Makers of Micro LED displays need gallium nitride layers grown on 200 mm wafers in volume, without a hand touching a wafer. They ask for a production MOCVD system. It takes wafers from closed pods, grows the layers from metal-organic vapour and ammonia in hydrogen or nitrogen, and returns the wafers to their pods. Wafers may travel only in filtered air, nitrogen or vacuum. Growth chambers need regular cleaning, and production has to go on meanwhile.

The system stands in a clean room and runs day and night. The fab supplies process gases, cooling water and compressed air at 6 bar, and takes the exhaust to its scrubber.

The maker builds semiconductor equipment. It has machining, sheet-metal, welding and clean-assembly shops, and suppliers of castings, forgings, mouldings, extrusions, technical ceramics, graphite, glass, coatings, drives and electronics.

| Subject | Target or limit |
|---|---|
| Systems a year | 20 |
| Wafers | 200 mm across, 0.725 mm thick |
| Output, with a six-hour cycle | at least 40 wafers a day |
| Output with a growth chamber open | at least 20 wafers a day |
| Running without an operator | at least 24 h |
| Growth | wafers at up to 1000 °C, 100 to 700 mbar |
| Pods | 200 mm bottom-opening, 25-slot cassette |
| Load height; spacing, set by the fab's carts | 900 ± 30 mm; 505 ± 10 mm |
| Whole system | at most 9.0 x 4.4 x 2.9 m |
| Largest module brought in | at most 4.8 x 1.6 x 2.9 m |
| Mass, dry | at most 9 t |
| Site feeder | 400 V, three phases, 400 A |
| Spaces that hold gas lines | at least 50 Pa below the room |
| Loss of power | sources shut, nitrogen purge flows |
| Evacuated chambers | safety factor 2 against 1 bar |

# The design

**What the numbers ask for**

A six-hour cycle gives four batches a day, so 40 wafers a day means at least ten in growth at once. With one chamber open, 20 a day means that at least five must still be growing. The hard load cases are 1 bar on every evacuated lid, hot hydrogen and ammonia on everything near the wafers, and a long reach through narrow slits.

**Keeping half the output during cleaning**

1. *Two reactors of six wafers.* One reactor for twelve would stop everything when opened. It would also be large: twelve wafers at the same 240 mm spacing need an orbit radius of 464 mm and a disc about 1180 mm across, against 730 mm for six. Each reactor gets its own pump, gas panel, generator and controls.

2. *Cabinets side by side.* Each cabinet is 4210 mm long. End to end, two of them with the front end and its ports would take 9.6 m, over the limit. They stand on either side of a 1360 mm aisle, with the transfer chamber in its mouth. Front end, transfer module, two cabinets and power cabinet are separate modules.

3. *Three load ports.* Two cassettes hold 50 wafers, barely a day's 48. Three hold 75, or 37 hours. Each port lifts the pod's shell by 230 mm and leaves the cassette standing, open to the front robot.

**Growing evenly on six wafers**

4. *Wafers that spin as they orbit.* Gas flows outward from a central injector and is used up on the way. A wafer lies between 140 and 340 mm from the centre, so in a fixed pocket its edges would see different gas. Each lies on a satellite that floats and turns on gas from spiral grooves. The ceiling is 25 mm above the wafers.

5. *Induction heat.* A water-cooled copper coil under the disc heats it without a hot filament in the chamber. At 1000 °C, with emissivities of 0.8, the disc's top would shed 0.67 x 5.67e-8 x 1273⁴ x 0.419 m² = 42 kW to a cold ceiling, and less to a hot one. The 80 kW generator leaves the rest for the underside, the exhaust collector, the gas and the coil's own losses.

6. *Materials by temperature.* Disc, satellites, ceiling and collector are graphite with 0.1 mm of silicon carbide. The vessel is water-cooled 316L. An opaque quartz hub, 122 mm high with a 50 mm stem, keeps the disc's heat from the spindle seal.

**Opening a reactor**

7. *A lid that rises 400 mm.* Lid and injector weigh about 220 kg, or 2.2 kN. Two braked 3 kN screw cylinders lift them, so either can hold the load. Four screws at 20 kN hold the lid shut. The relief valve's 70 mbar lifts with only 0.007 MPa x 589 000 mm² = 4.1 kN.

8. *A post that comes out.* The collector is 804 mm across. The two openings beside the middle post are 454 and 474 mm wide. With that post removed, the opening is 968 mm.

**Reaching a hot wafer through a slit**

9. *Carry a ring, not the wafer.* Each wafer lies in a 226 mm graphite ring. A ceramic fork passes round the satellite and lifts the ring, so nothing slides on the wafer. The ring clears the 236 mm slit by 5 mm a side. Cones on satellite and fork centre it.

10. *Short links, long fork.* The nearest disc station is 1065 mm from the robot's axis. Two 221 mm links and a 660 mm fork reach 1070 mm. Drawn in, the ring's edge is at 443 mm, inside the chamber's 450 mm radius. A much shorter fork would need longer links, and these a wider well in the chamber's floor.

11. *Steel bands in vacuum.* Toothed belts serve the front robot. In vacuum, rubber gives off gas, so stainless bands turn the joints. A 0.1 mm band on a 53 mm pulley bends at 193 000 x 0.1 / 53 = 364 MPa, under spring-hard 301's yield of about 965 MPa. Fatigue, with the bands' tension and end screws, has yet to be worked out.

12. *A bellows on the lift.* Air pushes it up with about 0.101 MPa x π/4 x 115² = 1050 N. The drive is rated for 1400 N.

**Containing the gases**

13. The gas bay is partitioned off and extracted through stacks of its own. Differential gauges watch the extraction. Guard relays release drives, sources and heat. Source valves need air to open, and the purge is meant to stay open without power. The throttle shuts then, so a relief valve leads the purge past it to the scrubber.

**Making twenty a year**

Forty reactors a year don't repay dies or patterns, so most pieces are cut from stock.

- Frames: S235 tube and bar, sawn, drilled, welded, then powder coated. Threads are masked.
- Doors and walls of the reactor cabinets: 1.5 mm DC01, laser-cut and folded to pans, with relief where bends meet.
- Transfer chamber, lock and cooler: 6061 milled from plate, which leaves no weld to leak. Inside corners are rounded for the cutter.
- Vessel: 316L, with a rolled ring turned for the wall, and water ways closed by welded covers.
- Hot parts: graphite, turned and milled, with keyways that leave room for the coating.
- Fork and blade: alumina, ground from fired plate, so their outlines are flat and open.

**Bought in**

Pumps, generators, baths, bubblers, flow controllers, slit valves, rotary seals, torque motors, slides, ball bushes, fan filters, switchgear, sensors, latches and handles.

**Order of assembly**

1. Transfer module: stand, chamber, valves, cooler and lock with their lids, robot, the chamber's lid.
2. Front end: frame, robot, aligner, ports, wiring, covers, console; then dock it.
3. Cabinets: weld and coat the frames; fit gas panels, doors and lid lifts.
4. Build each vessel with coil, drive and disc on the bench; set it on its table and fit the lid.
5. Fit pump, generator and baths. Pipe, leak-test, and lay the looms while the walls are off.
6. Close walls and roofs, dock the cabinets, connect power, teach the robots and prove the interlocks.

**Check against the brief**

| Target | Verdict |
|---|---|
| 20 systems a year | Not shown: most pieces need no tooling of their own, but shop hours must be set against capacity |
| 200 mm wafers | Met: 201 mm pockets in the rings |
| Filtered air, nitrogen or vacuum | As drawn: fan filters, nitrogen-vented lock, evacuated transfer chamber; particles to be counted |
| 40 wafers a day | Met by count: 48; handling time to be tested |
| 20 a day in service | Met by count: 24 |
| 24 h unattended | Met by count: 37 h of wafers; endurance to be tested |
| 1000 °C, 100 to 700 mbar | Open: heat balance first, then to be tested |
| Pods, height, spacing | Met: deck at 900 mm, pod on it at 911 mm, spacing 505 mm |
| Whole size | Met: 8.04 x 3.95 x 2.61 m |
| Largest module | Met: about 4.34 x 1.45 x 2.61 m, with tower, tunnel and stacks; the front end, about 1.2 m deep, passes with its console swung aside |
| Mass | Met on an estimate of 7.4 t; to be weighed |
| Feeder | 2 x 153 + 58 = 364 A of 400 A, on assumed loads; to be settled by the units' rated currents |
| 50 Pa extraction | To be tested, once the air drawn through grilles and slots is calculated for every bay that gas lines cross |
| Loss of power | To be tested by tripping the supply |
| Factor 2 against 1 bar | To be proof-tested; as pumping down applies only 1 bar, stress and buckling must be calculated for 2 bar |

**Weak spots still open**

- The spread across the wafers' orbit is estimated at 10 K, still to be tested. The buyer must say what the layers allow.
- With the disc at 1150 °C its top would shed 65 kW, which leaves 15 of the 80 kW for other losses. These must be worked out before release; a larger generator would also have to fit the feeder.
- The fork rises about 3 mm in the lock once the chamber is pumped down, by estimate, so it must be taught under vacuum. As the rim on its tips stands 1.5 mm up, only 5 - 1.5 - 3 = 0.5 mm then remains as they pass under a seated ring. The rise needs a proper sum, and the lock's pedestal may have to be higher.
- The reaching motors' twisting wires and the track's rolling cables wear, and need changing.

Not accepted: the reactor cabinets' eye bolts all stand over the control end and can't carry a whole cabinet, which has to be moved from below; a crane hooked to them could tip or drop it. The eye bolts and their threaded holes must go before release; the model still has both.

design.py (build123d, millimetres) builds the pieces and their assembly, and ends with product, the parts list, where each made piece names the folder of its shop programs. Its other words: bodies: what moves as one, the first standing still; joins: how the copies of a body hold; joints: a tree, each at 0 in the pose drawn; stops: copies that meet at the end of a range; couples: gears, screws, belts and cables; springs: their two ends; cables: drawn only; order: each copy with the way it comes from, and how far; show: about six seconds of the product at work; yearly: how many are made in a year; spec: the ratings, loads, sizes and flows of such a product; drives: what moves each axis; tools: tool points with their payload; harnesses: wires and cables with their ends, holds and runs, cut to length. Part 1 of 13:

FILE: design.py
"""Two-reactor planetary MOCVD system for 200 mm Micro LED wafers.

x runs from the load ports to the power cabinet, with 0 at the reactor cabinets' front; y = 0 is the aisle's middle.
"""

import math
import re
from collections import defaultdict, namedtuple
from contextlib import contextmanager
from functools import cache
from itertools import accumulate, groupby

from build123d import *


# ---------------------------------------------------------------- sizes: common
SHEET, BEND_R = 1.5, 2.5  # panels; the least inside radius of a bend
RELIEF = BEND_R + SHEET + 0.5  # cut away where two bends meet
TUBE, TUBE_WALL, RACK_WALL = 40, 5, 6  # frame tube, with one diameter of thread for M5 and for M6
SKIN = 22  # from a panel's face to the frame
SEAM = 6  # between two leaves
CLEAR = {3: 3.4, 4: 4.5, 5: 5.5, 6: 6.6, 8: 9, 10: 11, 12: 13.5}  # clearance holes
PITCH = {3: 0.5, 4: 0.7, 5: 0.8, 6: 1, 8: 1.25, 10: 1.5, 12: 1.75, 16: 2}
CAP_HEAD = {3: (5.5, 2.5), 4: (7, 3), 5: (8.5, 4), 6: (10, 5), 8: (13, 6), 10: (16, 8), 12: (18, 10)}  # diameter, key
BUTTON_HEAD = {4: (7.6, 2.2, 2.5), 5: (9.5, 2.75, 3)}  # diameter, height, key
WAFER_D, WAFER_T = 200, 0.725
BUTTON_HOLE = 22.3
QUARTER, HALF_INCH, THREE_QUARTER, INCH = 6.35, 12.7, 19.05, 25.4  # tubes
SENSOR_PORT, FLANGE_GAP = 14, 3.9  # M14 x 1.5; the web of a centring ring
ISO_K = {63: (95, 70, 76), 100: (130, 102, 108)}  # flange, recess, pipe
CLAMP_D = {"KF40": 70, "ISO63": 109, "ISO100": 144}
TOWER_COLOURS = ("Blue", "Green", "Amber", "Red")  # from the foot
TOWER_OUT, TOWER_DROP, TOWER_SCREWS = 75, 100, 42  # lamps from the wall, and above the two screws of their foot
TIER_NECK = 6  # it carries the contacts
TOWER_COLLAR = 16  # on the foot's back

# ---------------------------------------------------------------- sizes: reactor cabinets (v is the distance from the aisle's middle)
CAB_L, CAB_H, CAB_IN, CAB_OUT = 4210, 2385, 680, 1930
CAB_W, CAB_MID = CAB_OUT - CAB_IN, (CAB_IN + CAB_OUT) / 2
SEAMS = (22, 536, 1050, 1613, 2168, 2882, 3596)  # between the leaves of the long side
BAYS = (SEAMS[2], SEAMS[4], SEAMS[6])  # where the reactor, pump and gas bays end
CONTROL_SEAM, CONTROL_END, CONTROL_SPLIT = 3935, CAB_L - SEAMS[0], 1121
END_SEAM, END_POST, END_EDGE, PEG_IN = 1272, 772, CAB_OUT - 10, 30  # v
END_PANEL_W, END_DOOR_W, END_FASCIA_SCREWS = END_SEAM - CAB_IN - SEAM, END_EDGE - END_SEAM - SEAM / 2, 900
BEARERS = (286, 786, 1330, 1890, 2500, 3260)  # x, clear of the units' screws
SILL, SILL_WALL, SILL_TOP = 80, 5, 110
HEAD_RAIL, HEAD_Z = 20, 2110
ROOF_T = 3  # it stays flat under the hatches
FASCIA_Z, FRAME_TOP = HEAD_Z + HEAD_RAIL, CAB_H - ROOF_T - SHEET
POST_IN = SKIN + TUBE / 2  # from a face to the posts' middle
POST_Y = CAB_W / 2 - POST_IN
FLOOR_T = 8
FLOOR_Z = SILL_TOP + FLOOR_T
DOOR_DEEP, DOOR_GAP, PIVOT_IN = 18, 3, 9
DOOR_SWING, CORNER_SWING, END_SWING = 115, 144, 196  # until a door meets its neighbour
LATCH_Z, LATCH_IN, LATCH_CUT, CAM_L, CAM_UP = 1064, 46, (22, 116), 42, 44
CAM_SLOT, CAM_SLOT_Z = (6, 56, 2.5), LATCH_Z + CAM_UP - 15
TOP_LATCH_Z, TOP_LATCH_APART, TOP_LATCH_CUT = 2025, 376, (16, 70)
VENT_Z, VENT_H, VENT_SLOT, VENT_PITCH, VENT_MARGIN, VENT_WIDEST = 285, 148, 7, 14, 40, 546
STOP_AT, KEY_AT = (2072, 1588), (2068, 897)  # x, z on the pump bay's door
RACK_AT, RACK_W, RACK_H, RACK_HOLES = (1326, 2235), 483, 177, [(x, y) for x in (-232.5, 232.5) for y in (-50.8, 50.8)]  # 19 inch, 4 units
DIAL_Z, GAUGE_X, GAUGE_HOLE = 2252, (1713, 3228, 3405), 115
DETECTORS = ((1920, 66, "Gas detector"), (2842, 32, "Flow indicator"), (2926, 66, "Gas detector"), (3040, 94, "Moisture meter"))  # x, cut-out width
DETECTOR_H = 116
GAUGE_DEEP, DETECTOR_DEEP, RACK_DEEP, STOP_DEEP, LAMP_DEEP = 42, 120, 240, 47, 18  # behind the panel
PULL_CUT, UPPER_PULL, LOWER_PULLS = (98, 54), 1745, ((-158, 796), (158, 796))
GRILLE_CUT, GRILLE_Z, GRILLE_APART = (490, 100), 2255, 700
AISLE_SPLIT = 1595
STACKS = {"Reactor stack": (540, 0, 152, 2607), "Lid vent stack": (850, -445, 51, 2607), "Purge stack": (2740, 75, 60, 2598),
          "Gas bay stack": (2890, 0, 152, 2577), "Source stack": (3410, 85, 102, 2600)}  # x, outward from the middle, diameter, top
HATCH_Y, HATCH_W, HATCH_RIM, HANDLE_L, HANDLE_SCREWS, HATCH_T = 300, 240, (40, 12), 100, 84, 3
HATCHES = {"Long hatch": (615, ((1592, 1), (1592, -1))), "Short hatch": (360, ((2540, 1), (2540, -1), (3230, 1), (3230, -1))),
           "Control hatch": (290, ((3855, 1),))}  # handles apart; x and side of each
STACK_WALL, SHEET_PILOT = 2, 3.2
CABLE_BOX, CABLE_BOX_AT, BOX_GLANDS = (145, 240, 100), (3728, -425), ((30, -70), (30, 0))
EYE_X, EYE_Y = (3995, CAB_L - POST_IN), (-540, -195, -105, POST_Y)  # y outward from the middle
ROOF_SCREWS = ((119, 439, 633, 953), (1150, 2068), (2268, 3496), (3700, 4084))  # x, by bay
CAB_FEET = (70, BAYS[0], BAYS[1] - 30, BAYS[2] - 30, CAB_L - 70)
FOOT_LUG, FOOT_LUG_TURNS = 85, (45, 135, 45, 90, 135)  # each foot's anchor lug points in under the floor
CAB_TOWER = (1890, 2300)  # v, z
RACK_POST_Z = (1000, 1950)  # tapped for the gas panel, and 40 lower for the control plate
WAFER_Z, SLIT_FLANGE = 1380, (340, 126)  # middle of all slits

# ---------------------------------------------------------------- sizes: front end, load ports, console
FRONT_X0, FRONT_X1, FRONT_Y, FRONT_Z0, FRONT_H = -1265, -510, 1030, 65, 2235
KNOCK_OUT = (70, 110)  # the blank cover to the right of the ports
FRONT_SPLIT, FRONT_WRAP = 1582, 53  # the fan housing's seam; how far the front panels turn the corners
FRONT_POST_X = (FRONT_X0 + SHEET + TUBE / 2, FRONT_X1 - SHEET - TUBE / 2)
FRONT_POST_Y = (POST_IN - FRONT_Y, FRONT_Y - SHEET - TUBE / 2)
FRONT_MID, FRONT_TIE = sum(FRONT_POST_X) / 2, FRONT_POST_X[1] - FRONT_POST_X[0] - TUBE
FRONT_SCREW_Z, FRONT_TOP_Z, FRONT_ROOF_SCREWS, FRONT_SIDE_SCREWS = (200, 1320, 1430, 1650, 2170), FRONT_H - SHEET - TUBE / 2, 560, 600
FRONT_FEET, ANCHOR_L, ANCHOR_T, ANCHOR_SCREWS = 630, 428, 3, 340
SIDE_DOOR_X = (-1208, -516)
SIDE_DOORS = {"Lower side door": (FRONT_Z0, FRONT_SPLIT - 2, (295, 853, 1404), 953, (250, 1250)),
              "Upper side door": (FRONT_SPLIT + 3, FRONT_H - 3, (1705, 2117), 1915, (1695, 2140))}  # bottom, top, locks, pull, hinges
SIDE_LOCK_X, SIDE_PULL_CUT, BARREL_OUT, SIDE_SWING = -595, (78, 126), 6, 180
FFU, FFU_Y = (575, 875), (-450, 470)
PORT_PITCH, PORT_MID, PORT_W, PORT_H, DECK_Z = 505, -122, 470, 1378, 900
PORT_Y = [PORT_MID + k * PORT_PITCH for k in (-1, 0, 1)]
PORT_PLATE, PORT_BOLTS = 8.5, ((-120, 85), (120, 85), (-120, 1364), (120, 1364))  # the plate's face, from the front end's
PORT_BODY_W, PORT_FOOT, PORT_SEAM, PORT_NOSE, PORT_WING = 360, 40, 637, 398, 74
PORT_HEAD_BACK, PORT_FLOOR_BACK = 110, 12  # where the head cover is welded to the cheeks, and where the floor ends
PORT_STEPS = ((338, PORT_FOOT), (338, 136), (203, 136), (203, 523), (355, 568), (355, PORT_SEAM))  # the apron: out, z
PORT_SCREW_Z = (850, 1200)  # cover and hood hang from these, and lean on the frame below
PORT_FEET, HOOD_Z, HOOD_W, HOOD_OUT = ((-150, 40), (150, 40), (-150, 305), (150, 305)), 1178, 304, 43.5
POD, POD_OUT, POD_Z, POD_TOP, POD_DOOR, POD_LIFT = (292, 283), 188, 925, 1150, (252, 236), 230  # 200 mm bottom-opening pod
POD_PINS = ((-90, -70), (90, -70), (0, 95))
POD_KEY, KEY_PINS, KEY_TURN, POD_SENSOR_X = 32, 27, 86, 60  # the key of the SMIF pod's latch
TRAY_HALF, TRAY_SHOULDER, TRAY_FRONT = 160, PORT_WING + 3, POD_OUT + POD[1] / 2 + 18
PORT_HEAD_HOLES = (304, 150, 0, 775)  # pitches and middle of the four in the head cover's face
SLIDER_RIB, SKIRT_Z, SKIRT_SLOT, MAPPER_Z, MAPPER_L = 10, DECK_Z - POD_LIFT - 10, 8, DECK_Z + 9, 26
SLOT_1, SLOT_PITCH, SLOTS = 25.4, 6.35, 25  # 200 mm cassette
PORT_SLIDE_Z = 590  # middle of the lift's block with the pod shut
DECK_RIB, DECK_RIB_H, DECK_RIB_OUT, DECK_KNEE_OUT = 12, 48, 300, 66  # a rib under each edge of the deck, and the knee at its root
HOLD_X, HOLD_Z, HOLD_TURN, HOLD_LEAD_X, HOLD_LEAD_Z = POD[0] / 2 + 7.5, POD_Z + 4, 90, 137, DECK_Z + 13  # the pod's hold-downs, on the tray's guides
FRONT_STOP, FRONT_LAMP = (835, 1186), (578, 1452)  # y, z
CONSOLE_Z, CONSOLE_PIVOT, CONSOLE_REACH, POLE_D, POLE_Z = (848, 1210), 30, 385, 38, (820, 1495)  # the pole's top is behind the monitor
CONSOLE_SWING, CONSOLE_PIN_SEAT, POLE_WALL, PLUG_GRIP, MONITOR_PLATE_T = (-112, 45), 9.97, 3, 0.4, 6
MONITOR, MONITOR_Z, MONITOR_OUT, TRAY_Z = (530, 390), 1480, 110, 1025
MONITOR_BACK = MONITOR_OUT - 36
FRONT_TOWER_Z, FRONT_TOWER_OUT, FRONT_LAMPS_Z, SMALL_TIER = 1515, 52, 1918, 35.5

# ---------------------------------------------------------------- sizes: the two wafer robots and the aligner
LINK, SHOULDER_R, ELBOW_R, ARM_WALL = 221, 62, 36, 4  # both robots have the same links
UPPER_H, UPPER_FLOOR, FORE_Z, FORE_H, FORE_FLOOR, ARM_COVER = 30, 8, 36, 24, 6, 2
TEETH, BELT_PITCH, TOOTH_GAP = (68, 34, 17), 5, (3.2, 2.2)  # shoulder, hubs, elbow axle; HTD 5M: pitch, and the width and depth of a groove
SHOULDER_D, HUB_D, AXLE_PULLEY_D = (round(n * BELT_PITCH / math.pi - 1.14, 1) for n in TEETH)
HUB_H, HUB_PCD, AXLE_HEAD, AXLE_SCREWS, ARM_BOSSES = 26, 40, 24, ((-5, 0), (5, 0)), ((85, 0), (150, 0))
PILOT, PILOT_PLAY = 2, 0.03  # depth and play of the registers that keep motors, shafts, arm and pulley on one axis
ARM_BEARING, BEARING_PRESS = (20, 32, 7), 0.01  # 6804, on ground seats, between shoulders
UPPER_BED, FORE_BED = 15, 11  # the thick floor between a link's pulleys keeps it from twisting
BAND_W, BAND_T, UPPER_BAND_Z, FORE_BAND_Z = 8, 1.7, 16, 14  # the belts' backs; their lower edges in the links
STEEL_BANDS, BAND_SCREW = (0.1, 0.05), 2  # the vacuum robot's upper and fore bands: a 530th of their smaller pulleys
BAND_SHOULDER_D, BAND_AXLE_D = 2 * HUB_D + STEEL_BANDS[0], round((HUB_D - STEEL_BANDS[1]) / 2, 2)  # 2 to 1 on the bands' middles
WRIST_Z = FORE_Z + FORE_FLOOR + 2 + HUB_H  # the blade's seat above the arm's underside
MOTOR_D, MOTOR_H, ROTOR_D, ROTOR_PCD, STATOR_PCD, MOTOR_BORE = 110, 85, 80, 65, 95, 20
TURRET_H, SHELF_T, ROBOT_SLEEVE, SLEEVE_WALL = 46, 12, 160, 2
MOTOR_LEAD = (0, -66, 6)  # the socket on the stator, which looks down
POST_X, POST_T, POST_W, SLIDE_W, SLIDE_H, SLIDE_TABLE, MAST_T = 84, 20, 80, 86, 46, 80, 20
MAST_X = POST_X + POST_T + SLIDE_H
TRACK_Z, TRACK_T, TRACK_W, TRACK_L, TRACK_BOLTS = FRONT_Z0 + TUBE + SHEET, 25, 310, 1500, 280
TRACK_BARS = [PORT_MID + 600 * k for k in (-1, 0, 1)]
RAIL_GAUGE, RAIL_L, RAIL_H, BLOCKS_APART = 210, 1320, 30, 160
MAGNET_L, MAGNET_PITCH, RAIL_PITCH = 1248, 96, 60  # the pitches of their screws
RAIL_SCREWS = [(0, y) for y in range((RAIL_PITCH - RAIL_L) // 2, RAIL_L // 2, RAIL_PITCH)]
MAGNET_SCREWS = [(x, y) for x in (-35, 35) for y in range((MAGNET_PITCH - MAGNET_L) // 2, MAGNET_L // 2, MAGNET_PITCH)]
CARRIAGE, CARRIAGE_T = (264, 360), 15
CARRIAGE_Z = TRACK_Z + TRACK_T + RAIL_H
FRONT_ARM_Z, FRONT_LIFT, FRONT_TABLE_Z = 868, 470, 242
BLADE_L, BLADE_T, FRONT_WRIST = 290, 1.8, (-100, 320)  # wrist to wafer; under the wafer; the wrist drawn in and right out
BLADE_RIM, BLADE_HALF, BLADE_POCKET = 0.7, 54, WAFER_D + 0.3
FORK_L, FORK_T, HOLDER_L, HOLDER_T, VACUUM_WRIST = 660, 3, 400, 8, (-330, 410)
FORK_SCREWS, FORK_PLAY = ((375, -25), (375, 25)), 2  # all round, to the satellite and to the cover star
ALIGNER_Y, ALIGNER_SHELF_Z = 830, 1000

REACTOR_X = (SEAMS[0] + BAYS[0]) / 2  # also the transfer chamber's
CHAMBER_HALF, CHAMBER_CORNER, CHAMBER_BORE, ARM_WELL = 480, 200, 900, 560
CHAMBER_Z, CHAMBER_FLOOR, CHAMBER_TOP, CHAMBER_LID = 1260, 1285, 1450, 25
SLIT, SLIT_R, VALVE_T, GATE_STROKE = (236, 46), 3, 50, 56  # slit 236 wide
VALVE_BOLTS = [(x, z) for x in (-111, 111) for z in (-50, 50)]
WIDE_SEAL, SLIT_SEAL, CORD = (262, 118), (256, 66), 4  # round the screws where they go in from the vacuum side, else inside them
FLANGE_SEALS, WINDOW_SEAL = (100, 124), 36
LOCK_L = REACTOR_X - CHAMBER_HALF - FRONT_X1 - 2 * VALVE_T
COOLER_L, LOCK_W, LOCK_Z, LOCK_FLOOR, LOCK_WALL, LOCK_LID = 300, 340, 1290, 1318, 22, 18
PEDESTAL_SCREW_Z = LOCK_FLOOR + 18
LOCK_STATION, COOLER_STATION = -300, 630  # x; from the chamber's middle
SEAT_Z, CARRY_Z, PIN_TOP = WAFER_Z - 7, WAFER_Z + 10, WAFER_Z + 5  # a carrier ring set down and carried; the lock's wafer pins
VACUUM_LIFT, VACUUM_DROP, VACUUM_TABLE_Z, MAST_RIB, MAST_HEAD = 25, 22, 1120, (20, 40), 17
VACUUM_ARM_Z = CARRY_Z - WRIST_Z - HOLDER_T
SEAL_PLATE_Z, SEAL_PLATE_T, BELLOWS_L, VACUUM_MOTOR_TOP = 1185, 15, 50, 1060
BELLOWS, WELD_LIP, LIP_RELIEF, WAFER_PIN_D = (130, 100), (1, 2), 5, 5  # the lip's width and height
STAND, STAND_TUBE, STAND_WALL, STAND_RAIL_Z, STAND_FOOT = 680, 60, 3, 185, FRONT_Z0
STAND_PAD_T, STAND_SHELF_T, STAND_ANCHOR_T, STAND_TOP, STAND_WINDOW = 12, 8, 6, STAND + 70, STAND - 70
CONTROLLER_AT, SCROLL_AT, SERVICE_AT, PILOTS_AT = (-205, -130), (40, 190), (230, -240), (30, -120)  # on the shelf
CHAMBER_PORTS, LOCK_PORTS, LOCK_ROUGHING_AT = ((220, -150), (220, 150)), ((120, 90), (120, -90)), (120, 0)  # gauge, vent
SCROLL_INLET, ADAPTER_H, ADAPTER_PORTS, ANGLE_PORT = (-120, 380), 55, 30, 65
SCROLL_OUTLET, SERVICE_EXHAUSTS = (-110, -170, 185), {"chamber": -84, "lock": -120, "pump": -156}
CHAMBER_RELIEF_AT, LOCK_RELIEF_AT, REGULATOR_H, SERVICE_L, SERVICE_MID = (26, SERVICE_AT[1]), (40, -95), 85, 252, -54
SERVICE_H, SERVICE_PITCH, COOLER_WAYS, COOLER_WAY_Z, COOLER_FILLET, LOCK_ROOM = 40, 24, 100, 1304, 5, (270, 15)

# ---------------------------------------------------------------- sizes: reactor (about its axis, +x toward the slit)
TABLE, TABLE_T, TABLE_Z, TABLE_LEGS = (900, 936), 20, 1200, (840, BEARERS[1] - BEARERS[0])
VESSEL_D, VESSEL_BORE, VESSEL_FLANGE, VESSEL_FLOOR, VESSEL_TOP, FLANGE_T = 850, 810, 930, 1230, 1441, 18
JACKET_Z, JACKET_T, LID_SEALS, LID_CORD, INTERSEAL_Z = (1240, VESSEL_TOP - FLANGE_T), 3, (830, 866), 7, VESSEL_TOP - 12
JACKET_PORTS = ((1, 1290), (-1, 1400))  # side and height: in under the tunnel, out at the top opposite
VESSEL_WAIST, LID_SCREW_PCD, LID_SCREW_GRIP = VESSEL_D - 14, 902, 15
BASE_RINGS, BASE_LAND, BASE_WAY_DEEP, BASE_COVER, BASE_COVER_T = ((165, 30), (252, 60)), 201, 16, (584, 286), 6  # water ways: radius, width
BASE_CROSSINGS, BASE_CROSSING_W = (-12, 12), 24  # from ring to ring: angles, width
LID_RINGS, LID_WAY, LID_SKIN, PLUG_WELD = (115, 165, 215, 265, 315, 365), 26, 10, 18  # water ways: radii, width, steel to the hot face
SHUTTER_R, SHUTTER_HALF, SHUTTER_H, SHUTTER_STROKE, SHUTTER_AT, SHUTTER_TANG = (395, 402), 19, 50, 48, (392, 0), (10, 5, 14)
SHUTTER_FLANGE, SHUTTER_SPIGOT, SHUTTER_DOWEL, SHUTTER_DOWEL_AT = (36, 82), 16, 5, (0, 35)
EXHAUST_APART, BOW_OUT, BOW_FLAT, BOW_Z, BOW_BEND, BOW_OUTLET, EXHAUST_Z = 740, 250, 280, (980, 860), 152, 60, 760
EXHAUST_WELL, EXHAUST_SLOT = 22, (90, 20, 16)  # a port's depth from below; length, width and depth of its mouth under the collector
PURGE_AT, REACTOR_GAUGE_ANGLE, LIGHT_PIPE_ANGLE, CEILING_PURGE_AT, TUNNEL_BELLOWS_L = (BASE_LAND, 0), 150, 315, (240, 0), 60
COLLAR_T, LID_COVER_T, COVER_WELDS, LID_WATER, WALL_SLIT = 2, 8, 12, ((-LID_RINGS[0], 0), (-LID_RINGS[-1], 0)), (SLIT[0] + 2, SLIT[1] + 2, 6)
TUNNEL, TUNNEL_WALL, TUNNEL_R, TUNNEL_FLANGE_T, TUNNEL_END = (250, 60), 6, 9, 12, CAB_MID - CHAMBER_HALF - VALVE_T
JACKET_WINDOW = (TUNNEL[0] + 0.2, TUNNEL[1] + 0.2, TUNNEL_R)
TIE_RODS, TIE_ROD_D = 300, 10  # apart, beside the tunnel's bellows
COIL_RADII = (110, 120, 132, 152, 184, 215, 241, 264, 302, 333, 341, 350, 358)  # at each half turn; close at the hub, and at the rim, where the collector takes its share
COIL_TUBE, COIL_Z, COIL_R, COIL_LEADS_APART = 12, 1318, COIL_RADII[0], 100
COIL_WALL, COIL_TAIL, COIL_JOINT = 1.5, TABLE_Z - 60, 8
SIC_COAT, KEY_PLAY, PLATE_PLAY = 0.1, 0.06, 0.25  # on each face of the graphite; across a key and across the gas plate, once coated
SHIELD_T, SHIELD_BORE, SHIELD_PLAY, SIGHT_HOLE = 4, 100, 2, 10
DISC_D, DISC_Z, DISC_TOP, ORBIT_D, SATELLITES = 730, 1334, 1364, 480, 6
COLLECTOR_BORE, PIVOT_PIN, PIVOT_HOLE = DISC_D + 10, 6.2, 7
COLLECTOR_D, COLLECTOR_WALL, COLLECTOR_WAY_H, COLLECTOR_HOLE = VESSEL_BORE - 6, 6, 72, 10
COLLECTOR_MID = (COLLECTOR_BORE + COLLECTOR_D) / 2
SATELLITE_D, SATELLITE_Z, RING_D, RING_BORE, RING_T, POCKET_DEEP = 204, 1358, 226, 194, 4, 0.8
RING_SPIGOT, RING_FOOT, RING_FOOT_H = (RING_BORE - 0.5, RING_BORE - 6), 218, 1.5  # cones that centre a carrier ring on its seat and on the fork
STAR_BAY = RING_D + 3
GAS_WAY, GAS_WAY_PCD, GAS_WAY_Z, GAS_PLATE_D, UNION_Z, UNION_PITCH = 4, 26, 1348, 510, 1062, 18  # the gas that floats the satellites
SPINDLE_D, SPINDLE_HEAD, SPINDLE_TOP, SPINDLE_SEAL_Z, GEARMOTOR_Z, COUPLING_Z = 50, 90, TABLE_Z + 12, 1040, 915, 932
SPINDLE_THREAD, DRIVE_PIN, DRIVE_PIN_AT = 45, 5, (0, 29.5)
HUB_KEYS, STAR_KEYS = (28, 44, 8, 8, (0, 180, 270)), (315, 350, 12, 3.5, (30, 150, 270))  # radial keys: from, to, width, height, angles
HUB_FLANGES, HUB_BLEND, HUB_WAY = (30, 20), 8, 5  # the quartz hub's foot and head
LID_TOP, LID_PLUG_Z, LID_LIFT, LIFT_AT, GUIDE_D = VESSEL_TOP + 25, 1414, 400, 375, 30
SERVICE_RODS = 430  # the two outer rods stand wide, so that the collector passes between them
COOLING_WAY, COOLING_APART, COOLING_DEEP, COOLING_OUTLET, DIP_TUBE = 5, 56, 116, 20, 3  # water in the injector's wall
CEILING_D, CEILING_Z, CEILING_T, INJECTOR_D, MIDDLE_BORES = 760, 1402, 10, 64, (30, 19.2)

# ---------------------------------------------------------------- sizes: what stands in the pump, gas and control bays
PUMP_AT, GENERATOR_AT, WALL_WATER_AT = (BEARERS[2], 1455), (BEARERS[3], 1480), (1860, CAB_IN + 199)  # x, v
WALL_WATER_CASE, WALL_WATER_OPENING = (400, 450), (490, 960)  # deep, wide; its opening in the aisle wall: wide, high
TRAP_AT, MATCHING_AT, WATER_MANIFOLD_AT = (REACTOR_X, CAB_MID + BOW_OUT), (REACTOR_X, CAB_MID - 240), (1140, 880)
MATCHING_H, WALL_WATER_H = 900, 940  # over their ports
HOSE_WALL = 0.3
PUMP_INLET, PUMP_EXHAUST = (120, 800), (470, 130)  # toward the aisle, and height
PUMP_TAPPING, INTERSPACE_H, RELIEF_AT, RELIEF_PORT, RELIEF_OUTLET = 240, 90, (100, 0), 27, (34, 34)
PUMP_NECK_Z = FLOOR_Z + PUMP_INLET[1] - 45
TRAP_H, TRAP_OUTLET, TRAP_VENT, THROTTLE_L, RISER_X = EXHAUST_Z - FLANGE_GAP - FLOOR_Z, (170, 330), (-95, 0), 70, 1055
WATER_BLOCK, WATER_GALLERIES, WATER_PORTS = (280, 110, 60), 54, {"seal": -100, "injector": -70, "matching": -40, "base": -10, "generator": 20, "pump": 80}
FLOW_MONITOR_H, FLOW_MONITOR_SCREWS = 70, ((-128, 0), (108, 0))
MATCHING_WATER, PUMP_WATER, GENERATOR_WATER, WALL_WATER_PORTS = (170, 230), (160, 280), (340, 1065), 120  # heights; apart and height
GAS_X, GAS_LINE_OUT, CHANNEL, BANK_L, BANK_Z, SWITCHING_Z = sum(BAYS[1:]) / 2, 18, 40, 240, 1130, 1420
BANK_X = {"Satellite flow bank": -560, "Source flow bank": -280, "Source pressure bank": -20, "Main flow bank": 410}  # from the panel's middle
MAIN_CHANNELS = {"dopant": ("silane", "nitrogen"), "vent": ("hydrogen",), "run": ("hydrogen", "nitrogen"),
                 **{f"{place} purge": ("nitrogen",) for place in ("base", "tunnel", "ceiling")},
                 **{f"{level} hydride": ("ammonia", "hydrogen", "nitrogen") for level in ("upper", "lower")}}  # the gases that each line can take
MAIN_OUTLETS, SOURCE_INLETS, MAIN_INLET_X = [len(gases) for gases in MAIN_CHANNELS.values()], (2, 3), (0, 80, 160, 240)  # channels that share a port
SWITCHING_X, SWITCHING_BLOCK, STATIONS, GALLERIES, GAS_PILOTS_Z = 0, (300, 40, 34), 6, 18, 1800
SOURCE_WAY, SWITCH_H = 8, 75
SUPPLY_AT, SUPPLY_BLOCK, SUPPLY_PITCH, SUPPLY_ROWS = (3400, 840), (220, 50, 140), 50, (45, 80, 20)
SUPPLY_FEED, INLET_AT, INLET_L = 115, (1700, 1300), 330  # the manifold's inlets above its foot; the inlet valves: v and z, just inside the source door
INLET_X = BAYS[2] + TUBE / 2 - GAS_LINE_OUT
COMB_X, COMB_T, COMB_V, COMB_Z, COMB_STEP, HOSE_V = (BAYS[0] + TUBE / 2, BAYS[1] - TUBE / 2 - 3), 3, (712, 900), (1250, 2200), (1740, 1860), 850
GROMMET_T, GROMMET_W, LINE_ROOM = 3, 48, 8  # rubber strips hold the lines clear of the steel, whose slots are so much wider
LINE_Z = {**{f"satellite {k}": 1285 + 16 * k for k in range(6)}, "vent": SWITCHING_Z - GALLERIES / 2, "run": SWITCHING_Z + GALLERIES / 2,
          "base purge": 1490, "tunnel purge": 1520, "ceiling purge": 1550, "upper hydride": 1580, "lower hydride": 1610}  # along the aisle wall
HOSE_Z = {"injector in": 1900, "injector out": 1930, "ceiling purge": 1960, "upper hydride": 1990, "run": 2020, "lower hydride": 2050,
          "water in": 2100, "water out": 2150}  # to the lid
BATHS, BATH_PITCH, BATH_V, BATH, BATH_WELL_Z = 5, 260, 1620, (210, 420, 620), 420
BATH_X, BUBBLER_OUT, BUBBLER_STEMS, BUBBLER_H = [GAS_X + (k - BATHS // 2) * BATH_PITCH for k in range(BATHS)], 80, 70, 350
GAS_PANEL_T, PARTITION_T, PARTITION_TOP, HEAD_SEAL_HALF = 6, 5, FRAME_TOP - TUBE - 2, POST_Y - TUBE / 2

# ---------------------------------------------------------------- sizes: power cabinet (about the middle of its door's face)
POWER_X, POWER_Y, POWER_D, POWER_W, POWER_Z0, POWER_H, POWER_PLATE = 5050, -1320, 810, 800, 105, 2050, 12
POWER_SHEET, POWER_JAMB = 2, 34
POWER_SWING = 100  # the door opens as far as the reactor cabinet's signal tower
POWER_STOP, POWER_DISPLAY, DISPLAY_CUT, POWER_TOWER = (80, 1615), (-52, 1632), (141, 197), (270, 1945)  # across the door, z
POWER_LAMPS = {"Green": (-18, 1460), "White": (202, 1415)}
POWER_ANCHORS, BRACKET_T, CASTOR_IN, POWER_EYE_IN = (200, 600), 4, 55, 40
POWER_SENSOR, TRANSFORMER_X, TRANSFORMER_FEET = (60, 250), POWER_D / 2 + 40, (360, 440)
POWER_GLANDS = [(110 + 60 * k, -330) for k in range(3)]

# ---------------------------------------------------------------- sizes: electrics
SWITCHES = {"Main breaker": (140, 255, 110), "Branch breaker": (105, 161, 86), "Transformer breaker": (76, 130, 70),
            "Isolator": (105, 161, 86), "Heat contactor": (120, 172, 150)}  # width, height, depth
BREAKER_OPERATOR = (140, 140, 105)  # on the main breaker's front
RAIL_MODULES = {"Distribution rail": [(54, 85, 75)] * 3 + [(36, 85, 75), (50, 125, 120)],
                "Protection rail": [(45, 90, 95)] * 3 + [(18, 85, 75)] * 7,
                "Controller rail": [(82, 125, 130), (130, 100, 82), (70, 100, 82), (45, 100, 82)],
                "Terminal rail": [(28, 70, 80)] * 14}
DRIVE_UNIT, EARTH_BAR, ENTRY_PLATE, IO_BOX = (120, 168, 170), (120, 16, 40), (350, 60, 16), (160, 200, 80)
BOARD, BOARD_T, BOARD_OUT = (160, 64), 1.6, 16
CONTROL_X, SWITCHGEAR_DEEP, FEEDER_OUT = BAYS[2] + TUBE / 2 + PARTITION_T, POWER_D - POWER_SHEET - 40, 45
LADDER_V, LADDER_W, LADDER_Z, LADDER_SCREWS, RUNG_PITCH, ENTRY_Z = 1495, 320, 2284, 350, 260, 2301
CONTROLS_AT = {"Cable entry": (LADDER_V, ENTRY_Z), "Terminal rail": (1030, 2050), "Board carrier": (1650, 2050), "Heat contactor": (1300, 1700),
               "Protection rail": (1660, 1700), "Servo drive": (1440, 1700), "Controller rail": (975, 1700), "Isolator": (1000, 1250),
               "Earth bar": (1660, 1250)}  # v, z; the isolator stands alone, straight behind the rear door
SWITCHGEAR_AT = [("Main breaker", 0, 1300), ("Branch breaker", -170, 1300), ("Branch breaker", 170, 1300), ("Transformer breaker", 290, 1300),
                 ("Distribution rail", 0, 1760), ("Earth bar", -268, 1000)]  # across the plate, z
SENSOR_PITCH, DOOR_SENSOR_Z, POD_SENSOR, LIGHT_BAR_FEED = 64, 2040, 8, 900
PORT_CABLE_Z, DUCT_Y, DUCT_Z, CONSOLE_FEED = 200, -925, (200, 1980), (965, 1185)
LEAD_D, LEAD_HOLE = 5, 10  # to the console and the signal towers

# ---------------------------------------------------------------- sizes: wiring
DUCT_WALL, DUCT_SLOT, DUCT_PITCH, DUCT_DEEP, DUCT_FOOT = 2, 8, 25, 100, 14
TIE_HOLES, FINE_TIE_HOLES, HEAVY_TIE_HOLES = (5.5, 12), (3.4, 8), (8, 20)  # a tie goes through two holes so wide and so far apart
MOUNT_H, COLLAR_H, OUTLET_PLAY = 6, 4, 5
EARTH_STUD, STRAP_AT, STRAP_IN, STRAP_BOW = 5, 100, 78, 90  # a strap's studs: from the leaf's edge, and inward of it
PANEL_DUCT_Z, PANEL_DUCT_HALF, FEEDER_FOOT = (2190, 1900, 1490), 545, 240  # the control plate's three rows of duct
CONTROL_DUCT = [*((0, DUCT_DEEP, -PANEL_DUCT_HALF - 30, PANEL_DUCT_HALF + 30, z - w / 2, z + w / 2) for z, w in zip(PANEL_DUCT_Z, (60, 60, 100))),
                *((0, DUCT_DEEP, y - 30, y + 30, PANEL_DUCT_Z[2] - 50, PANEL_DUCT_Z[0] + 30) for y in (-PANEL_DUCT_HALF, PANEL_DUCT_HALF)),
                (0, DUCT_DEEP, -50, 50, FEEDER_FOOT, PANEL_DUCT_Z[2])]  # legs of a duct: x, y and z, each from and to
RISER_V, RISER_TOP, REACTOR_RISER, PUMP_RISER, BATH_RISER = 1375, 2120, 1062, 1598, 2222
BRIDGE_Z, REACTOR_DUCT_Z, REACTOR_SPUR, SPUR_TOP, BATH_DUCT_Z = 1600, 550, REACTOR_X + 200, 860, 620
REACTOR_DUCT = [(PUMP_RISER - 50, PUMP_RISER + 50, -75, 75, FLOOR_Z, RISER_TOP), (REACTOR_RISER - 40, PUMP_RISER, -30, 30, BRIDGE_Z - 40, BRIDGE_Z + 40),
                (REACTOR_RISER - 40, REACTOR_RISER + 40, -30, 30, FLOOR_Z, BRIDGE_Z + 40), (REACTOR_SPUR - 120, REACTOR_RISER, -30, 30, REACTOR_DUCT_Z - 40, REACTOR_DUCT_Z + 40),
                (REACTOR_SPUR - 20, REACTOR_SPUR + 20, -30, 30, FLOOR_Z, SPUR_TOP)]
BATH_DUCT = [(BATH_RISER - 30, BATH_RISER + 30, -30, 30, FLOOR_Z, RISER_TOP), (BATH_RISER, BATH_X[-1] + 60, -30, 30, BATH_DUCT_Z - 30, BATH_DUCT_Z + 30),
             (BATH_X[-2] + 110, BATH_X[-2] + 150, -30, 30, FLOOR_Z, BATH_DUCT_Z)]
LANES = {"generator": 1358, "motors": 1396, "mains": 1426, "reactor": 1456, "baths": 1486, "gas panel": 1516, "guards": 1610}  # v of each loom on the ladder
RUNGS, RUNG_SLOTS = [BATH_X[-1] - 70 - k * RUNG_PITCH for k in range(13)], 20
WAY_PITCH, WAY_TIERS = 5.2, (25, 45, 65)  # three-tier terminals: their width, and the tiers' heights above the plate
FLOOR_LANES = {"ports": FRONT_MID - 300, "track": FRONT_MID + 215, "trunk": FRONT_MID + 285, "fans": FRONT_MID + 325}  # x of each loom on the front end's floor
FEEDS, FEED_Z = {"robot": -540, "trunk": -140}, 200  # y of the back wall's two grommets
TRACK_LOOP_R, LIFT_LOOP_R, POD_LOOP_R, LOOP_SPARE = 75, 74, 31, 40  # a rolling loop keeps so much straight at the end of its travel
BRACKET, BRACKET_FOOT, BRACKET_TAB, BRACKET_SHEET = (24, 245, 690), TRACK_Z + 2 * TRACK_LOOP_R + 16, (60, 70), 3  # across the mast from and to, and its top
DOOR_TIES, POWER_DOOR_TIE, POST_TIES = (1800, 1600, 1400, 1200, 1000), 1560, (340, 470)  # such a tie goes through one hole and round the edge
DOOR_TIE_HOLE, DOOR_TIE_IN = (4.2, 7.5), 13.5  # in the flange at the hinge: the hole and its depth behind the face, and that of the cable
TURRET_NECK, TURRET_LEAD = 44, 13  # the height of the hole in its side
GATE_SOCKET = (0, -165)  # sunk in the actuator, so that the valve can be lowered past its chamber
PORT_CONTROLLER, TOWER_STEM, AIR_RISER_V, FITTING_OFF = (90, 110, 42), 65, 1090, 3  # a push-in fitting bears beside its port

WIRE_D = {0.14: 1, 0.5: 2.1, 0.75: 2.3, 1.5: 3, 2.5: 3.6, 4: 4.2, 6: 4.8, 10: 5.9, 16: 7.2, 35: 10, 50: 11.6, 95: 15, 150: 18.3, 185: 20.1}  # by mm2
SENSOR_COLOURS = ("brown", "white", "blue", "black", "grey")  # IEC 61076-2-101
CONTROL_COLOURS = ("white", "brown", "green", "yellow", "grey", "pink", "blue", "red")  # DIN 47100
PHASE_COLOURS = ("brown", "black", "grey", "green-yellow")
SERVO_COLOURS = (*PHASE_COLOURS, "red", "blue", "white 0.25 mm2", "violet 0.25 mm2")  # motor, brake, and a screened pair for the digital encoder
CABLE_KINDS = {"sensor": ("4x0.34 cable", 5.2, SENSOR_COLOURS), "sensor 5": ("5x0.34 cable", 5.6, SENSOR_COLOURS), "fine": ("4x0.14 cable", 3.8, SENSOR_COLOURS),
               "analogue": ("4x0.25 screened cable", 5.3, SENSOR_COLOURS), "control": ("8x0.25 screened cable", 6.8, CONTROL_COLOURS),
               "signal": ("8x0.25 cable", 5.9, CONTROL_COLOURS), "fine 8": ("8x0.14 cable", 4.9, CONTROL_COLOURS),
               "flexing": ("8x0.25 screened robot cable", 6.5, CONTROL_COLOURS), "door": ("4x0.34 robot cable", 5.2, SENSOR_COLOURS),
               "bus": ("5x0.34 screened DeviceNet cable", 7, ("bare", "red", "black", "white", "blue")), "supply": ("4x1.5 cable", 8, SENSOR_COLOURS),
               "mains": ("3x1.5 cable", 7.1, ("brown", "black", "green-yellow")), "three-phase": ("4x4 cable", 11.4, PHASE_COLOURS),
               "feed": ("4x10 cable", 19.6, PHASE_COLOURS), "link": ("4x0.75 cable", 6.8, SENSOR_COLOURS),
               "single core": ("1x95 cable", 19, PHASE_COLOURS), **{f"air {d}": (f"blue PU hose {d}x{clear}", d, ()) for d, clear in ((4, 2.5), (6, 4), (8, 5))},
               "sample": ("white PTFE hose 6.35x4.35", QUARTER, ()), "servo": ("8x0.75 screened servo cable", 10, SERVO_COLOURS),
               "robot servo": ("8x0.5 screened robot cable", 7.5, SERVO_COLOURS),
               "ethernet": ("Cat6 screened patch cable", 6, ()), "console": ("grey Cat6 screened robot cable", LEAD_D, ()), "USB": ("grey USB cable", 3.2, ())}
PLUGS = {"M8": (30, 11, 8), "M12 power": (46, 18, 14), "M12": (40, 15, 12), "M17": (52, 21, 17), "M23": (64, 28, 23), "M40": (90, 46, 40), "RJ45": (22, 13, (16, 14)),
         "D-sub": (34, 15, (53, 13)), "C13": (44, 17, (30, 22)), "USB-A": (24, 8, (15, 7)), "pluggable": (10, 15, (31, 12)), "Micro-Fit 2x4": (8, 9, (14, 8)),
         "Micro-Fit": (8, 9, (26, 8)),
         "JST SM": (12, 7, 0), "ring": (11, 0, 0), "ferrule": (5, 0, 0), "screw": (2, 0, 0), **dict.fromkeys(("lead", "open", "fitting"),
                                                                                                             (0, 0,
                                                                                                              0))}  # how far a plug stands out, how thick it is, and its socket's collar

# ---------------------------------------------------------------- features
ADD, CUT, KEEP = Mode.ADD, Mode.SUBTRACT, Mode.INTERSECT
ACROSS = {"X": Plane.YZ, "Y": Plane.XZ, "Z": Plane.XY}  # sketches are drawn in (y, z), (x, z) and (x, y)


def push(sketch, start, end, axis="Z", mode=ADD):
    """Extrudes a flat sketch from start to end along an axis."""
    sense = -1 if axis == "Y" else 1
    plane = ACROSS[axis].offset(sense * start)
    extrude([plane * face for face in sketch.faces()], amount=sense * (end - start), dir=plane.z_dir, mode=mode)


def block(x0, x1, y0, y1, z0, z1, mode=ADD):
    with Locations(((x0 + x1) / 2, (y0 + y1) / 2, (z0 + z1) / 2)):
        Box(abs(x1 - x0), abs(y1 - y0), abs(z1 - z0), mode=mode)


def boss(d, start, end, at=((0, 0),), axis="Z", mode=ADD):
    with BuildSketch(mode=Mode.PRIVATE) as circles:
        with Locations(*at):
            Circle(d / 2)
    push(circles.sketch, start, end, axis, mode)


def bore(d, start, end, at=((0, 0),), axis="Z"):
    if at:
        boss(d, start, end, at, axis, CUT)


def pad(w, h, r, start, end, at=((0, 0),), axis="Z", mode=ADD):
    with BuildSketch(mode=Mode.PRIVATE) as outlines:
        with Locations(*at):
            RectangleRounded(w, h, r) if r else Rectangle(w, h)
    push(outlines.sketch, start, end, axis, mode)


def pocket(w, h, r, start, end, at=((0, 0),), axis="Z"):
    if at:
        pad(w, h, r, start, end, at, axis, CUT)


def prism(corners, start, end, axis="Z", r=0, mode=ADD):
    with BuildSketch(mode=Mode.PRIVATE) as outline:
        Polygon(*corners, align=None)
        if r:
            fillet(outline.vertices(), r)
    push(outline.sketch, start, end, axis, mode)


def hexagon(flats, start, end, mode=ADD):
    prism(ring(flats / math.cos(math.pi / 6), 6), start, end, mode=mode)


def turned(*profile, mode=ADD):
    """Revolves a profile of (diameter, z) about z."""
    revolve(Face(Wire.make_polygon([(d / 2, 0, z) for d, z in profile])), Axis.Z, mode=mode)


def folded(outside, start, end, axis, t=SHEET):
    """Bent sheet. Its section lies to the left of the line 'outside'."""
    corners, radius = [Vector(*p) for p in outside], max(t, BEND_R)
    ways = [(b - a).normalized() for a, b in zip(corners, corners[1:])]
    lefts = [Vector(-w.Y, w.X) for w in ways]
    edges, ends = [], []
    for depth in (0, t):
        here = first = corners[0] + lefts[0] * depth
        for k, corner in enumerate(corners[1:-1]):
            turn = math.atan2(ways[k].cross(ways[k + 1]).Z, ways[k].dot(ways[k + 1]))
            reach = radius + t if turn > 0 else -radius
            centre = corner - ways[k] * (reach * math.tan(turn / 2)) + lefts[k] * reach
            arc = [centre + n * (depth - reach) for n in (lefts[k], (lefts[k] + lefts[k + 1]).normalized(), lefts[k + 1])]
            edges += [Edge.make_line(here, arc[0]), Edge.make_three_point_arc(*arc)]
            here = arc[2]
        last = corners[-1] + lefts[-1] * depth
        edges.append(Edge.make_line(here, last))
        ends.append((first, last))
    edges += [Edge.make_line(a, b) for a, b in zip(*ends)]
    push(Face(Wire.combine(edges)[0]), start, end, axis)


def pan(w, z0, z1, left=SKIN, right=SKIN, bottom=SKIN, top=SKIN):
    """A panel, w wide about x = 0 and from z0 to z1 along y, its face on z = 0 and four flanges folded back."""
    folded([(w / 2, -right), (w / 2, 0), (-w / 2, 0), (-w / 2, -left)], z0 + RELIEF, z1 - RELIEF, "Y")
    folded([(z1, -top), (z1, 0), (z0, 0), (z0, -bottom)], RELIEF - w / 2, w / 2 - RELIEF, "X")
    for z, deep in ((z0, bottom), (z1 - SHEET, top)):  # behind their bends these flanges lap the corners, and carry pivots, pegs and screws
        block(-w / 2, w / 2, z, z + SHEET, -deep, -RELIEF)


def tube(start, end, axis, side=TUBE, wall=TUBE_WALL):
    pad(side, side, wall + 1, start, end, axis=axis)
    pocket(side - 2 * wall, side - 2 * wall, 1, start, end, axis=axis)


def seal_groove(d, cord, face, into, at=(0, 0)):
    """An O-ring of mean diameter d lies against its inner wall, squeezed by a quarter; into is 1 or -1 along z."""
    with BuildSketch(mode=Mode.PRIVATE) as groove:
        with Locations(at):
            Circle((d + round(1.6 * cord)) / 2)
            Circle((d - cord) / 2, mode=CUT)
    push(groove.sketch, face, face + into * 0.75 * cord, mode=CUT)

def polar(r, angle):
    return r * math.cos(math.radians(angle)), r * math.sin(math.radians(angle))


def ring(d, n, start=0):
    return [polar(d / 2, start + 360 * k / n) for k in range(n)]


def grid(dx, dy, x=0, y=0):
    return [(x + i * dx / 2, y + j * dy / 2) for i in ((-1, 1) if dx else (0,)) for j in ((-1, 1) if dy else (0,))]


def row(count, pitch, x=0, y=0):
    return [(x + (k - (count - 1) / 2) * pitch, y) for k in range(count)]


def slot(length, w, start, end, at):
    with BuildSketch(mode=Mode.PRIVATE) as slots:
        with Locations(*at):
            SlotOverall(length, w)
    push(slots.sketch, start, end, mode=CUT)


def radial_slot(r0, r1, w, angle):
    """Adds to the open sketch a slot whose ends have their centres at these radii."""
    with Locations(polar((r0 + r1) / 2, angle)):
        SlotCenterToCenter(r1 - r0, w, rotation=angle)


def radial_keys(keys, face, way, coats=0):
    """Three keys that stand on a face. In their keyways they hold centre and angle, however the two pieces grow. 'coats': those that they leave room for."""
    r0, r1, w, high, angles = keys
    with BuildSketch(mode=Mode.PRIVATE) as three:
        for angle in angles:
            radial_slot(r0 + w / 2, r1 - w / 2, w - 2 * coats * SIC_COAT, angle)
    push(three.sketch, face, face + way * high)


def radial_keyways(keys, start, end, coats=0, run_out=1):
    r0, r1, w, _, angles = keys
    with BuildSketch(mode=Mode.PRIVATE) as three:
        for angle in angles:
            radial_slot(r0 + w / 2 - 1, r1 - w / 2 + run_out, w + KEY_PLAY + 2 * coats * SIC_COAT, angle)
    push(three.sketch, start, end, mode=CUT)


def stubs(d, start, end, at, axis="Z"):
    """Short tubes, to which lines are welded or clamped."""
    boss(d, start, end, at, axis)
    bore(round(0.75 * d, 1), start, end, at, axis)


def captive_screws(d, top, deep, at):
    """The screws that a bought unit carries in its lugs, from their heads on 'top' to 'deep' under z = 0; one with the unit"""
    boss(d, -deep, top, at)
    boss(CAP_HEAD[d][0], top, top + d, at)


def screws_from_below(d, under, tip, at):
    """The captive screws of a unit that hangs by a flange; one with the unit"""
    boss(d, under, tip, at)
    boss(CAP_HEAD[d][0], under - d, under, at)


def hold_downs(at, d=8, deep=FLOOR_T):
    pad(5 * d, 5 * d, 0, 0, 6, at)
    captive_screws(d, 6, deep, at)


def air_slots(face, w, z, count, axis="X", across=0):
    """A column of slots, from z upward, in the side of a unit's case that lies at 'face'."""
    pocket(w, 7, 0, face, face - math.copysign(3, face), [(across, z + 16 * k) for k in range(count)], axis)


def keypad(face, w, z):
    """A display over a row of keys, on the side of a unit that looks toward -x."""
    pad(w, 0.7 * w, 4, face - 4, face, [(0, z)], "X")
    pocket(0.8 * w, 0.3 * w, 0, face - 4, face - 3, [(0, z + 0.1 * w)], "X")
    pad(w / 8, w / 10, 0, face - 6, face - 4, row(4, w / 5, y=z - 0.2 * w), "X")


def unit_case(length, w, r, *levels):
    """A sheet case in tiers, with a seam between them."""
    pad(length - 4, w - 4, r - 2, levels[0], levels[-1])
    for low, high in zip(levels, levels[1:]):
        pad(length, w, r, low + 3 * (low > levels[0]), high)


def bent_way(corners, radius):
    with BuildLine(mode=Mode.PRIVATE) as way:
        FilletPolyline(*corners, radius=radius)
    return way.wire()


def pipe_along(corners, radius, d, inside):
    """A tube through these corners, bent to one radius."""
    with BuildSketch(Plane(corners[0], z_dir=Vector(corners[1]) - Vector(corners[0])), mode=Mode.PRIVATE) as wall:
        Circle(d / 2)
        Circle(inside / 2, mode=CUT)
    sweep(wall.sketch.face(), bent_way(corners, radius))


def mirrored(part, about=Plane.YZ):
    with BuildPart() as other_hand:
        mirror(part, about)
    return other_hand.part


def sawn(start, end, axis, side=TUBE, wall=TUBE_WALL):
    with BuildPart() as length:
        tube(start, end, axis, side, wall)
    return length.part


def sleeve(d, inside, start, end):
    with BuildPart() as round_piece:
        turned((inside, start), (d, start), (d, end), (inside, end))
    return round_piece.part


def o_ring(d, cord):
    """An O-ring of mean diameter d."""
    with BuildPart() as seal:
        Torus(d / 2, cord / 2)
    return seal.part


SOCKETS, HOLES, MOUNTS, BORES, WINDOWS = (defaultdict(dict) for _ in range(5))  # what the wiring asks of each piece, in its own coordinates


def plug_size(by):
    return next(size for family, size in PLUGS.items() if by.startswith(family))


def sockets(name):
    """The socket collars and terminal blocks of a bought unit, and its tie mounts."""
    for by, at, out, row_way, poles, pitch in SOCKETS[name].values():
        collar = (poles * pitch, pitch) if poles else plug_size(by)[2]
        with Locations(Plane(Vector(at) + Vector(out) * (COLLAR_H / 2 - 1), z_dir=out, x_dir=row_way)):
            if isinstance(collar, tuple):
                Box(*collar, COLLAR_H + 2)
            elif collar:
                Cylinder(collar / 2, COLLAR_H + 2)
    for at, along, normal in MOUNTS[name]:
        with Locations(Plane(at, z_dir=normal, x_dir=along)):
            Box(24, 12, MOUNT_H, align=(Align.CENTER, Align.CENTER, Align.MIN))
            Box(8, 12, MOUNT_H / 2, align=(Align.CENTER, Align.CENTER, Align.MIN), mode=CUT)


def wiring_holes(name, wall):
    """The holes of a made piece for cable ties, in pairs, and for earth studs."""
    for size in {d for d, _, _ in HOLES[name]}:
        with Locations(*(Plane(Vector(at) - Vector(normal) * wall / 2, z_dir=normal) for d, at, normal in HOLES[name] if d == size)):
            Cylinder(size / 2, wall + 0.2, mode=CUT)


def outlets(name):
    """Where cables leave a duct its wall is notched, and the edge is covered."""
    add([Solid.make_box(x1 - x0, y1 - y0, z1 - z0, Plane((x0, y0, z0))) for x0, x1, y0, y1, z0, z1 in WINDOWS[name]], mode=CUT)


def duct(name, legs, slotted=False):
    """Wiring duct with its cover, cut to length and joined; as one piece"""
    for leg in legs:
        block(*leg)
    for leg in legs:
        block(*(c + DUCT_WALL * (-1) ** k for k, c in enumerate(leg)), CUT)
    for x0, x1, y0, y1, z0, z1 in legs if slotted else ():
        level = y1 - y0 > z1 - z0
        slots = [(u, 0) if level else (0, u) for u, _ in row(int(max(y1 - y0, z1 - z0) - 210) // DUCT_PITCH, DUCT_PITCH)]
        pocket(*((DUCT_SLOT, z1 - z0) if level else (y1 - y0, DUCT_SLOT)), 0, x0 + 12, x1 - 12, shifted(slots, [((y0 + y1) / 2, (z0 + z1) / 2)]), "X")
    outlets(name)
    sockets(name)


def duct_feet(legs):
    """Two screws hold each upright that stands on the floor."""
    return [p for x0, x1, y0, y1, z0, _ in legs if z0 == FLOOR_Z for p in grid(0, y1 - y0 + 2 * DUCT_FOOT, (x0 + x1) / 2)]


# ---------------------------------------------------------------- pieces: standard parts
@cache
def make_cap_screw(d, length, vented=False):
    head, key = CAP_HEAD[d]
    with BuildPart() as screw:
        turned((0, -length), (d, -length), (d, 0), (head, 0), (head, d), (0, d))
        hexagon(key, d / 2, d, CUT)
        if vented:
            bore(d / 4, -length, d)
    return screw.part


@cache
def make_button_screw(d, length, vented=False):
    head, high, key = BUTTON_HEAD[d]
    with BuildPart() as screw:
        turned((0, -length), (d, -length), (d, 0), (head, 0), (head, 0.3 * high), (d, high), (0, high))
        hexagon(key, 0.4 * high, high, CUT)
        if vented:
            bore(d / 4, -length, d)
    return screw.part


@cache
def make_sheet_screw():
    with BuildPart() as screw:
        turned((0, -9.5), (0.8, -9.5), (4.2, -6), (4.2, 0), (8, 0), (8, 2), (5.2, 3.5), (0, 3.5))
    return screw.part


def levelling_foot(base, thread, stud):
    with BuildPart() as foot:
        turned((0, 0), (base, 0), (base, 5), (2 * thread, 18), (thread, 21), (thread, 28 + stud), (0, 28 + stud))
        hexagon(1.5 * thread, 21, 28)
    return foot.part


@cache
def make_levelling_foot():
    """Its stud is screwed through both walls of the sill; its lug takes the site's M12 floor anchor."""
    with BuildPart() as foot:
        add(levelling_foot(50, 12, 100))
        pad(FOOT_LUG + 20, 40, 10, 0, 15, [(FOOT_LUG / 2 + 10, 0)])
        bore(CLEAR[12], 0, 15, [(FOOT_LUG, 0)])
    return foot.part


@cache
def make_wide_foot():
    """One with its lock nut"""
    with BuildPart() as foot:
        add(levelling_foot(80, 12, 80))
        hexagon(18, FRONT_Z0 - 6, FRONT_Z0)
    return foot.part


@cache
def make_eye_bolt():
    with BuildPart() as bolt:
        turned((0, -20.5), (12, -20.5), (12, 0), (30, 0), (30, 10), (0, 10))
        with Locations(Location((0, 0, 28), (90, 0, 0))):
            Torus(20, 5)
    return bolt.part


@cache
def make_stop_button():
    with BuildPart() as button:
        turned((0, -STOP_DEEP), (22, -STOP_DEEP), (22, 2), (29.5, 2), (29.5, 13), (20, 13), (20, 22), (40, 22), (40, 34), (30, 41), (0, 41))
    return button.part


@cache
def make_stop_guard():
    with BuildPart() as guard:
        turned((BUTTON_HOLE, 0), (70, 0), (84, 30), (80, 30), (67, 2), (BUTTON_HOLE, 2))
        block(-50, 50, -14, 14, 10, 30, CUT)  # for the palm
    return guard.part


@cache
def make_button_nut():
    return sleeve(29, 22, -SHEET - 6, -SHEET)


@cache
def make_pilot_lamp():
    with BuildPart() as lamp:
        round_catches(BUTTON_HOLE, LAMP_DEEP)
        turned((0, 0), (36, 0), (36, 6), (30, 6), (28, 14), (0, 16))
        sockets("Green pilot lamp")
    return lamp.part


def tower_tier(d, high):
    """A lamp tier, which screws onto the one below."""
    with BuildPart() as tier:
        turned((0, -TIER_NECK), (d - 16, -TIER_NECK), (d - 16, 0), (d, 0), (d, high), (d - 16, high), (d - 16, high - 7), (0, high - 7))
    return tier.part


@cache
def make_tower_tier():
    return tower_tier(70, 55)


@cache
def make_tower_cap():
    with BuildPart() as cap:
        turned((0, -6), (54, -6), (54, 0), (62, 0), (60, 50), (0, 52))
    return cap.part
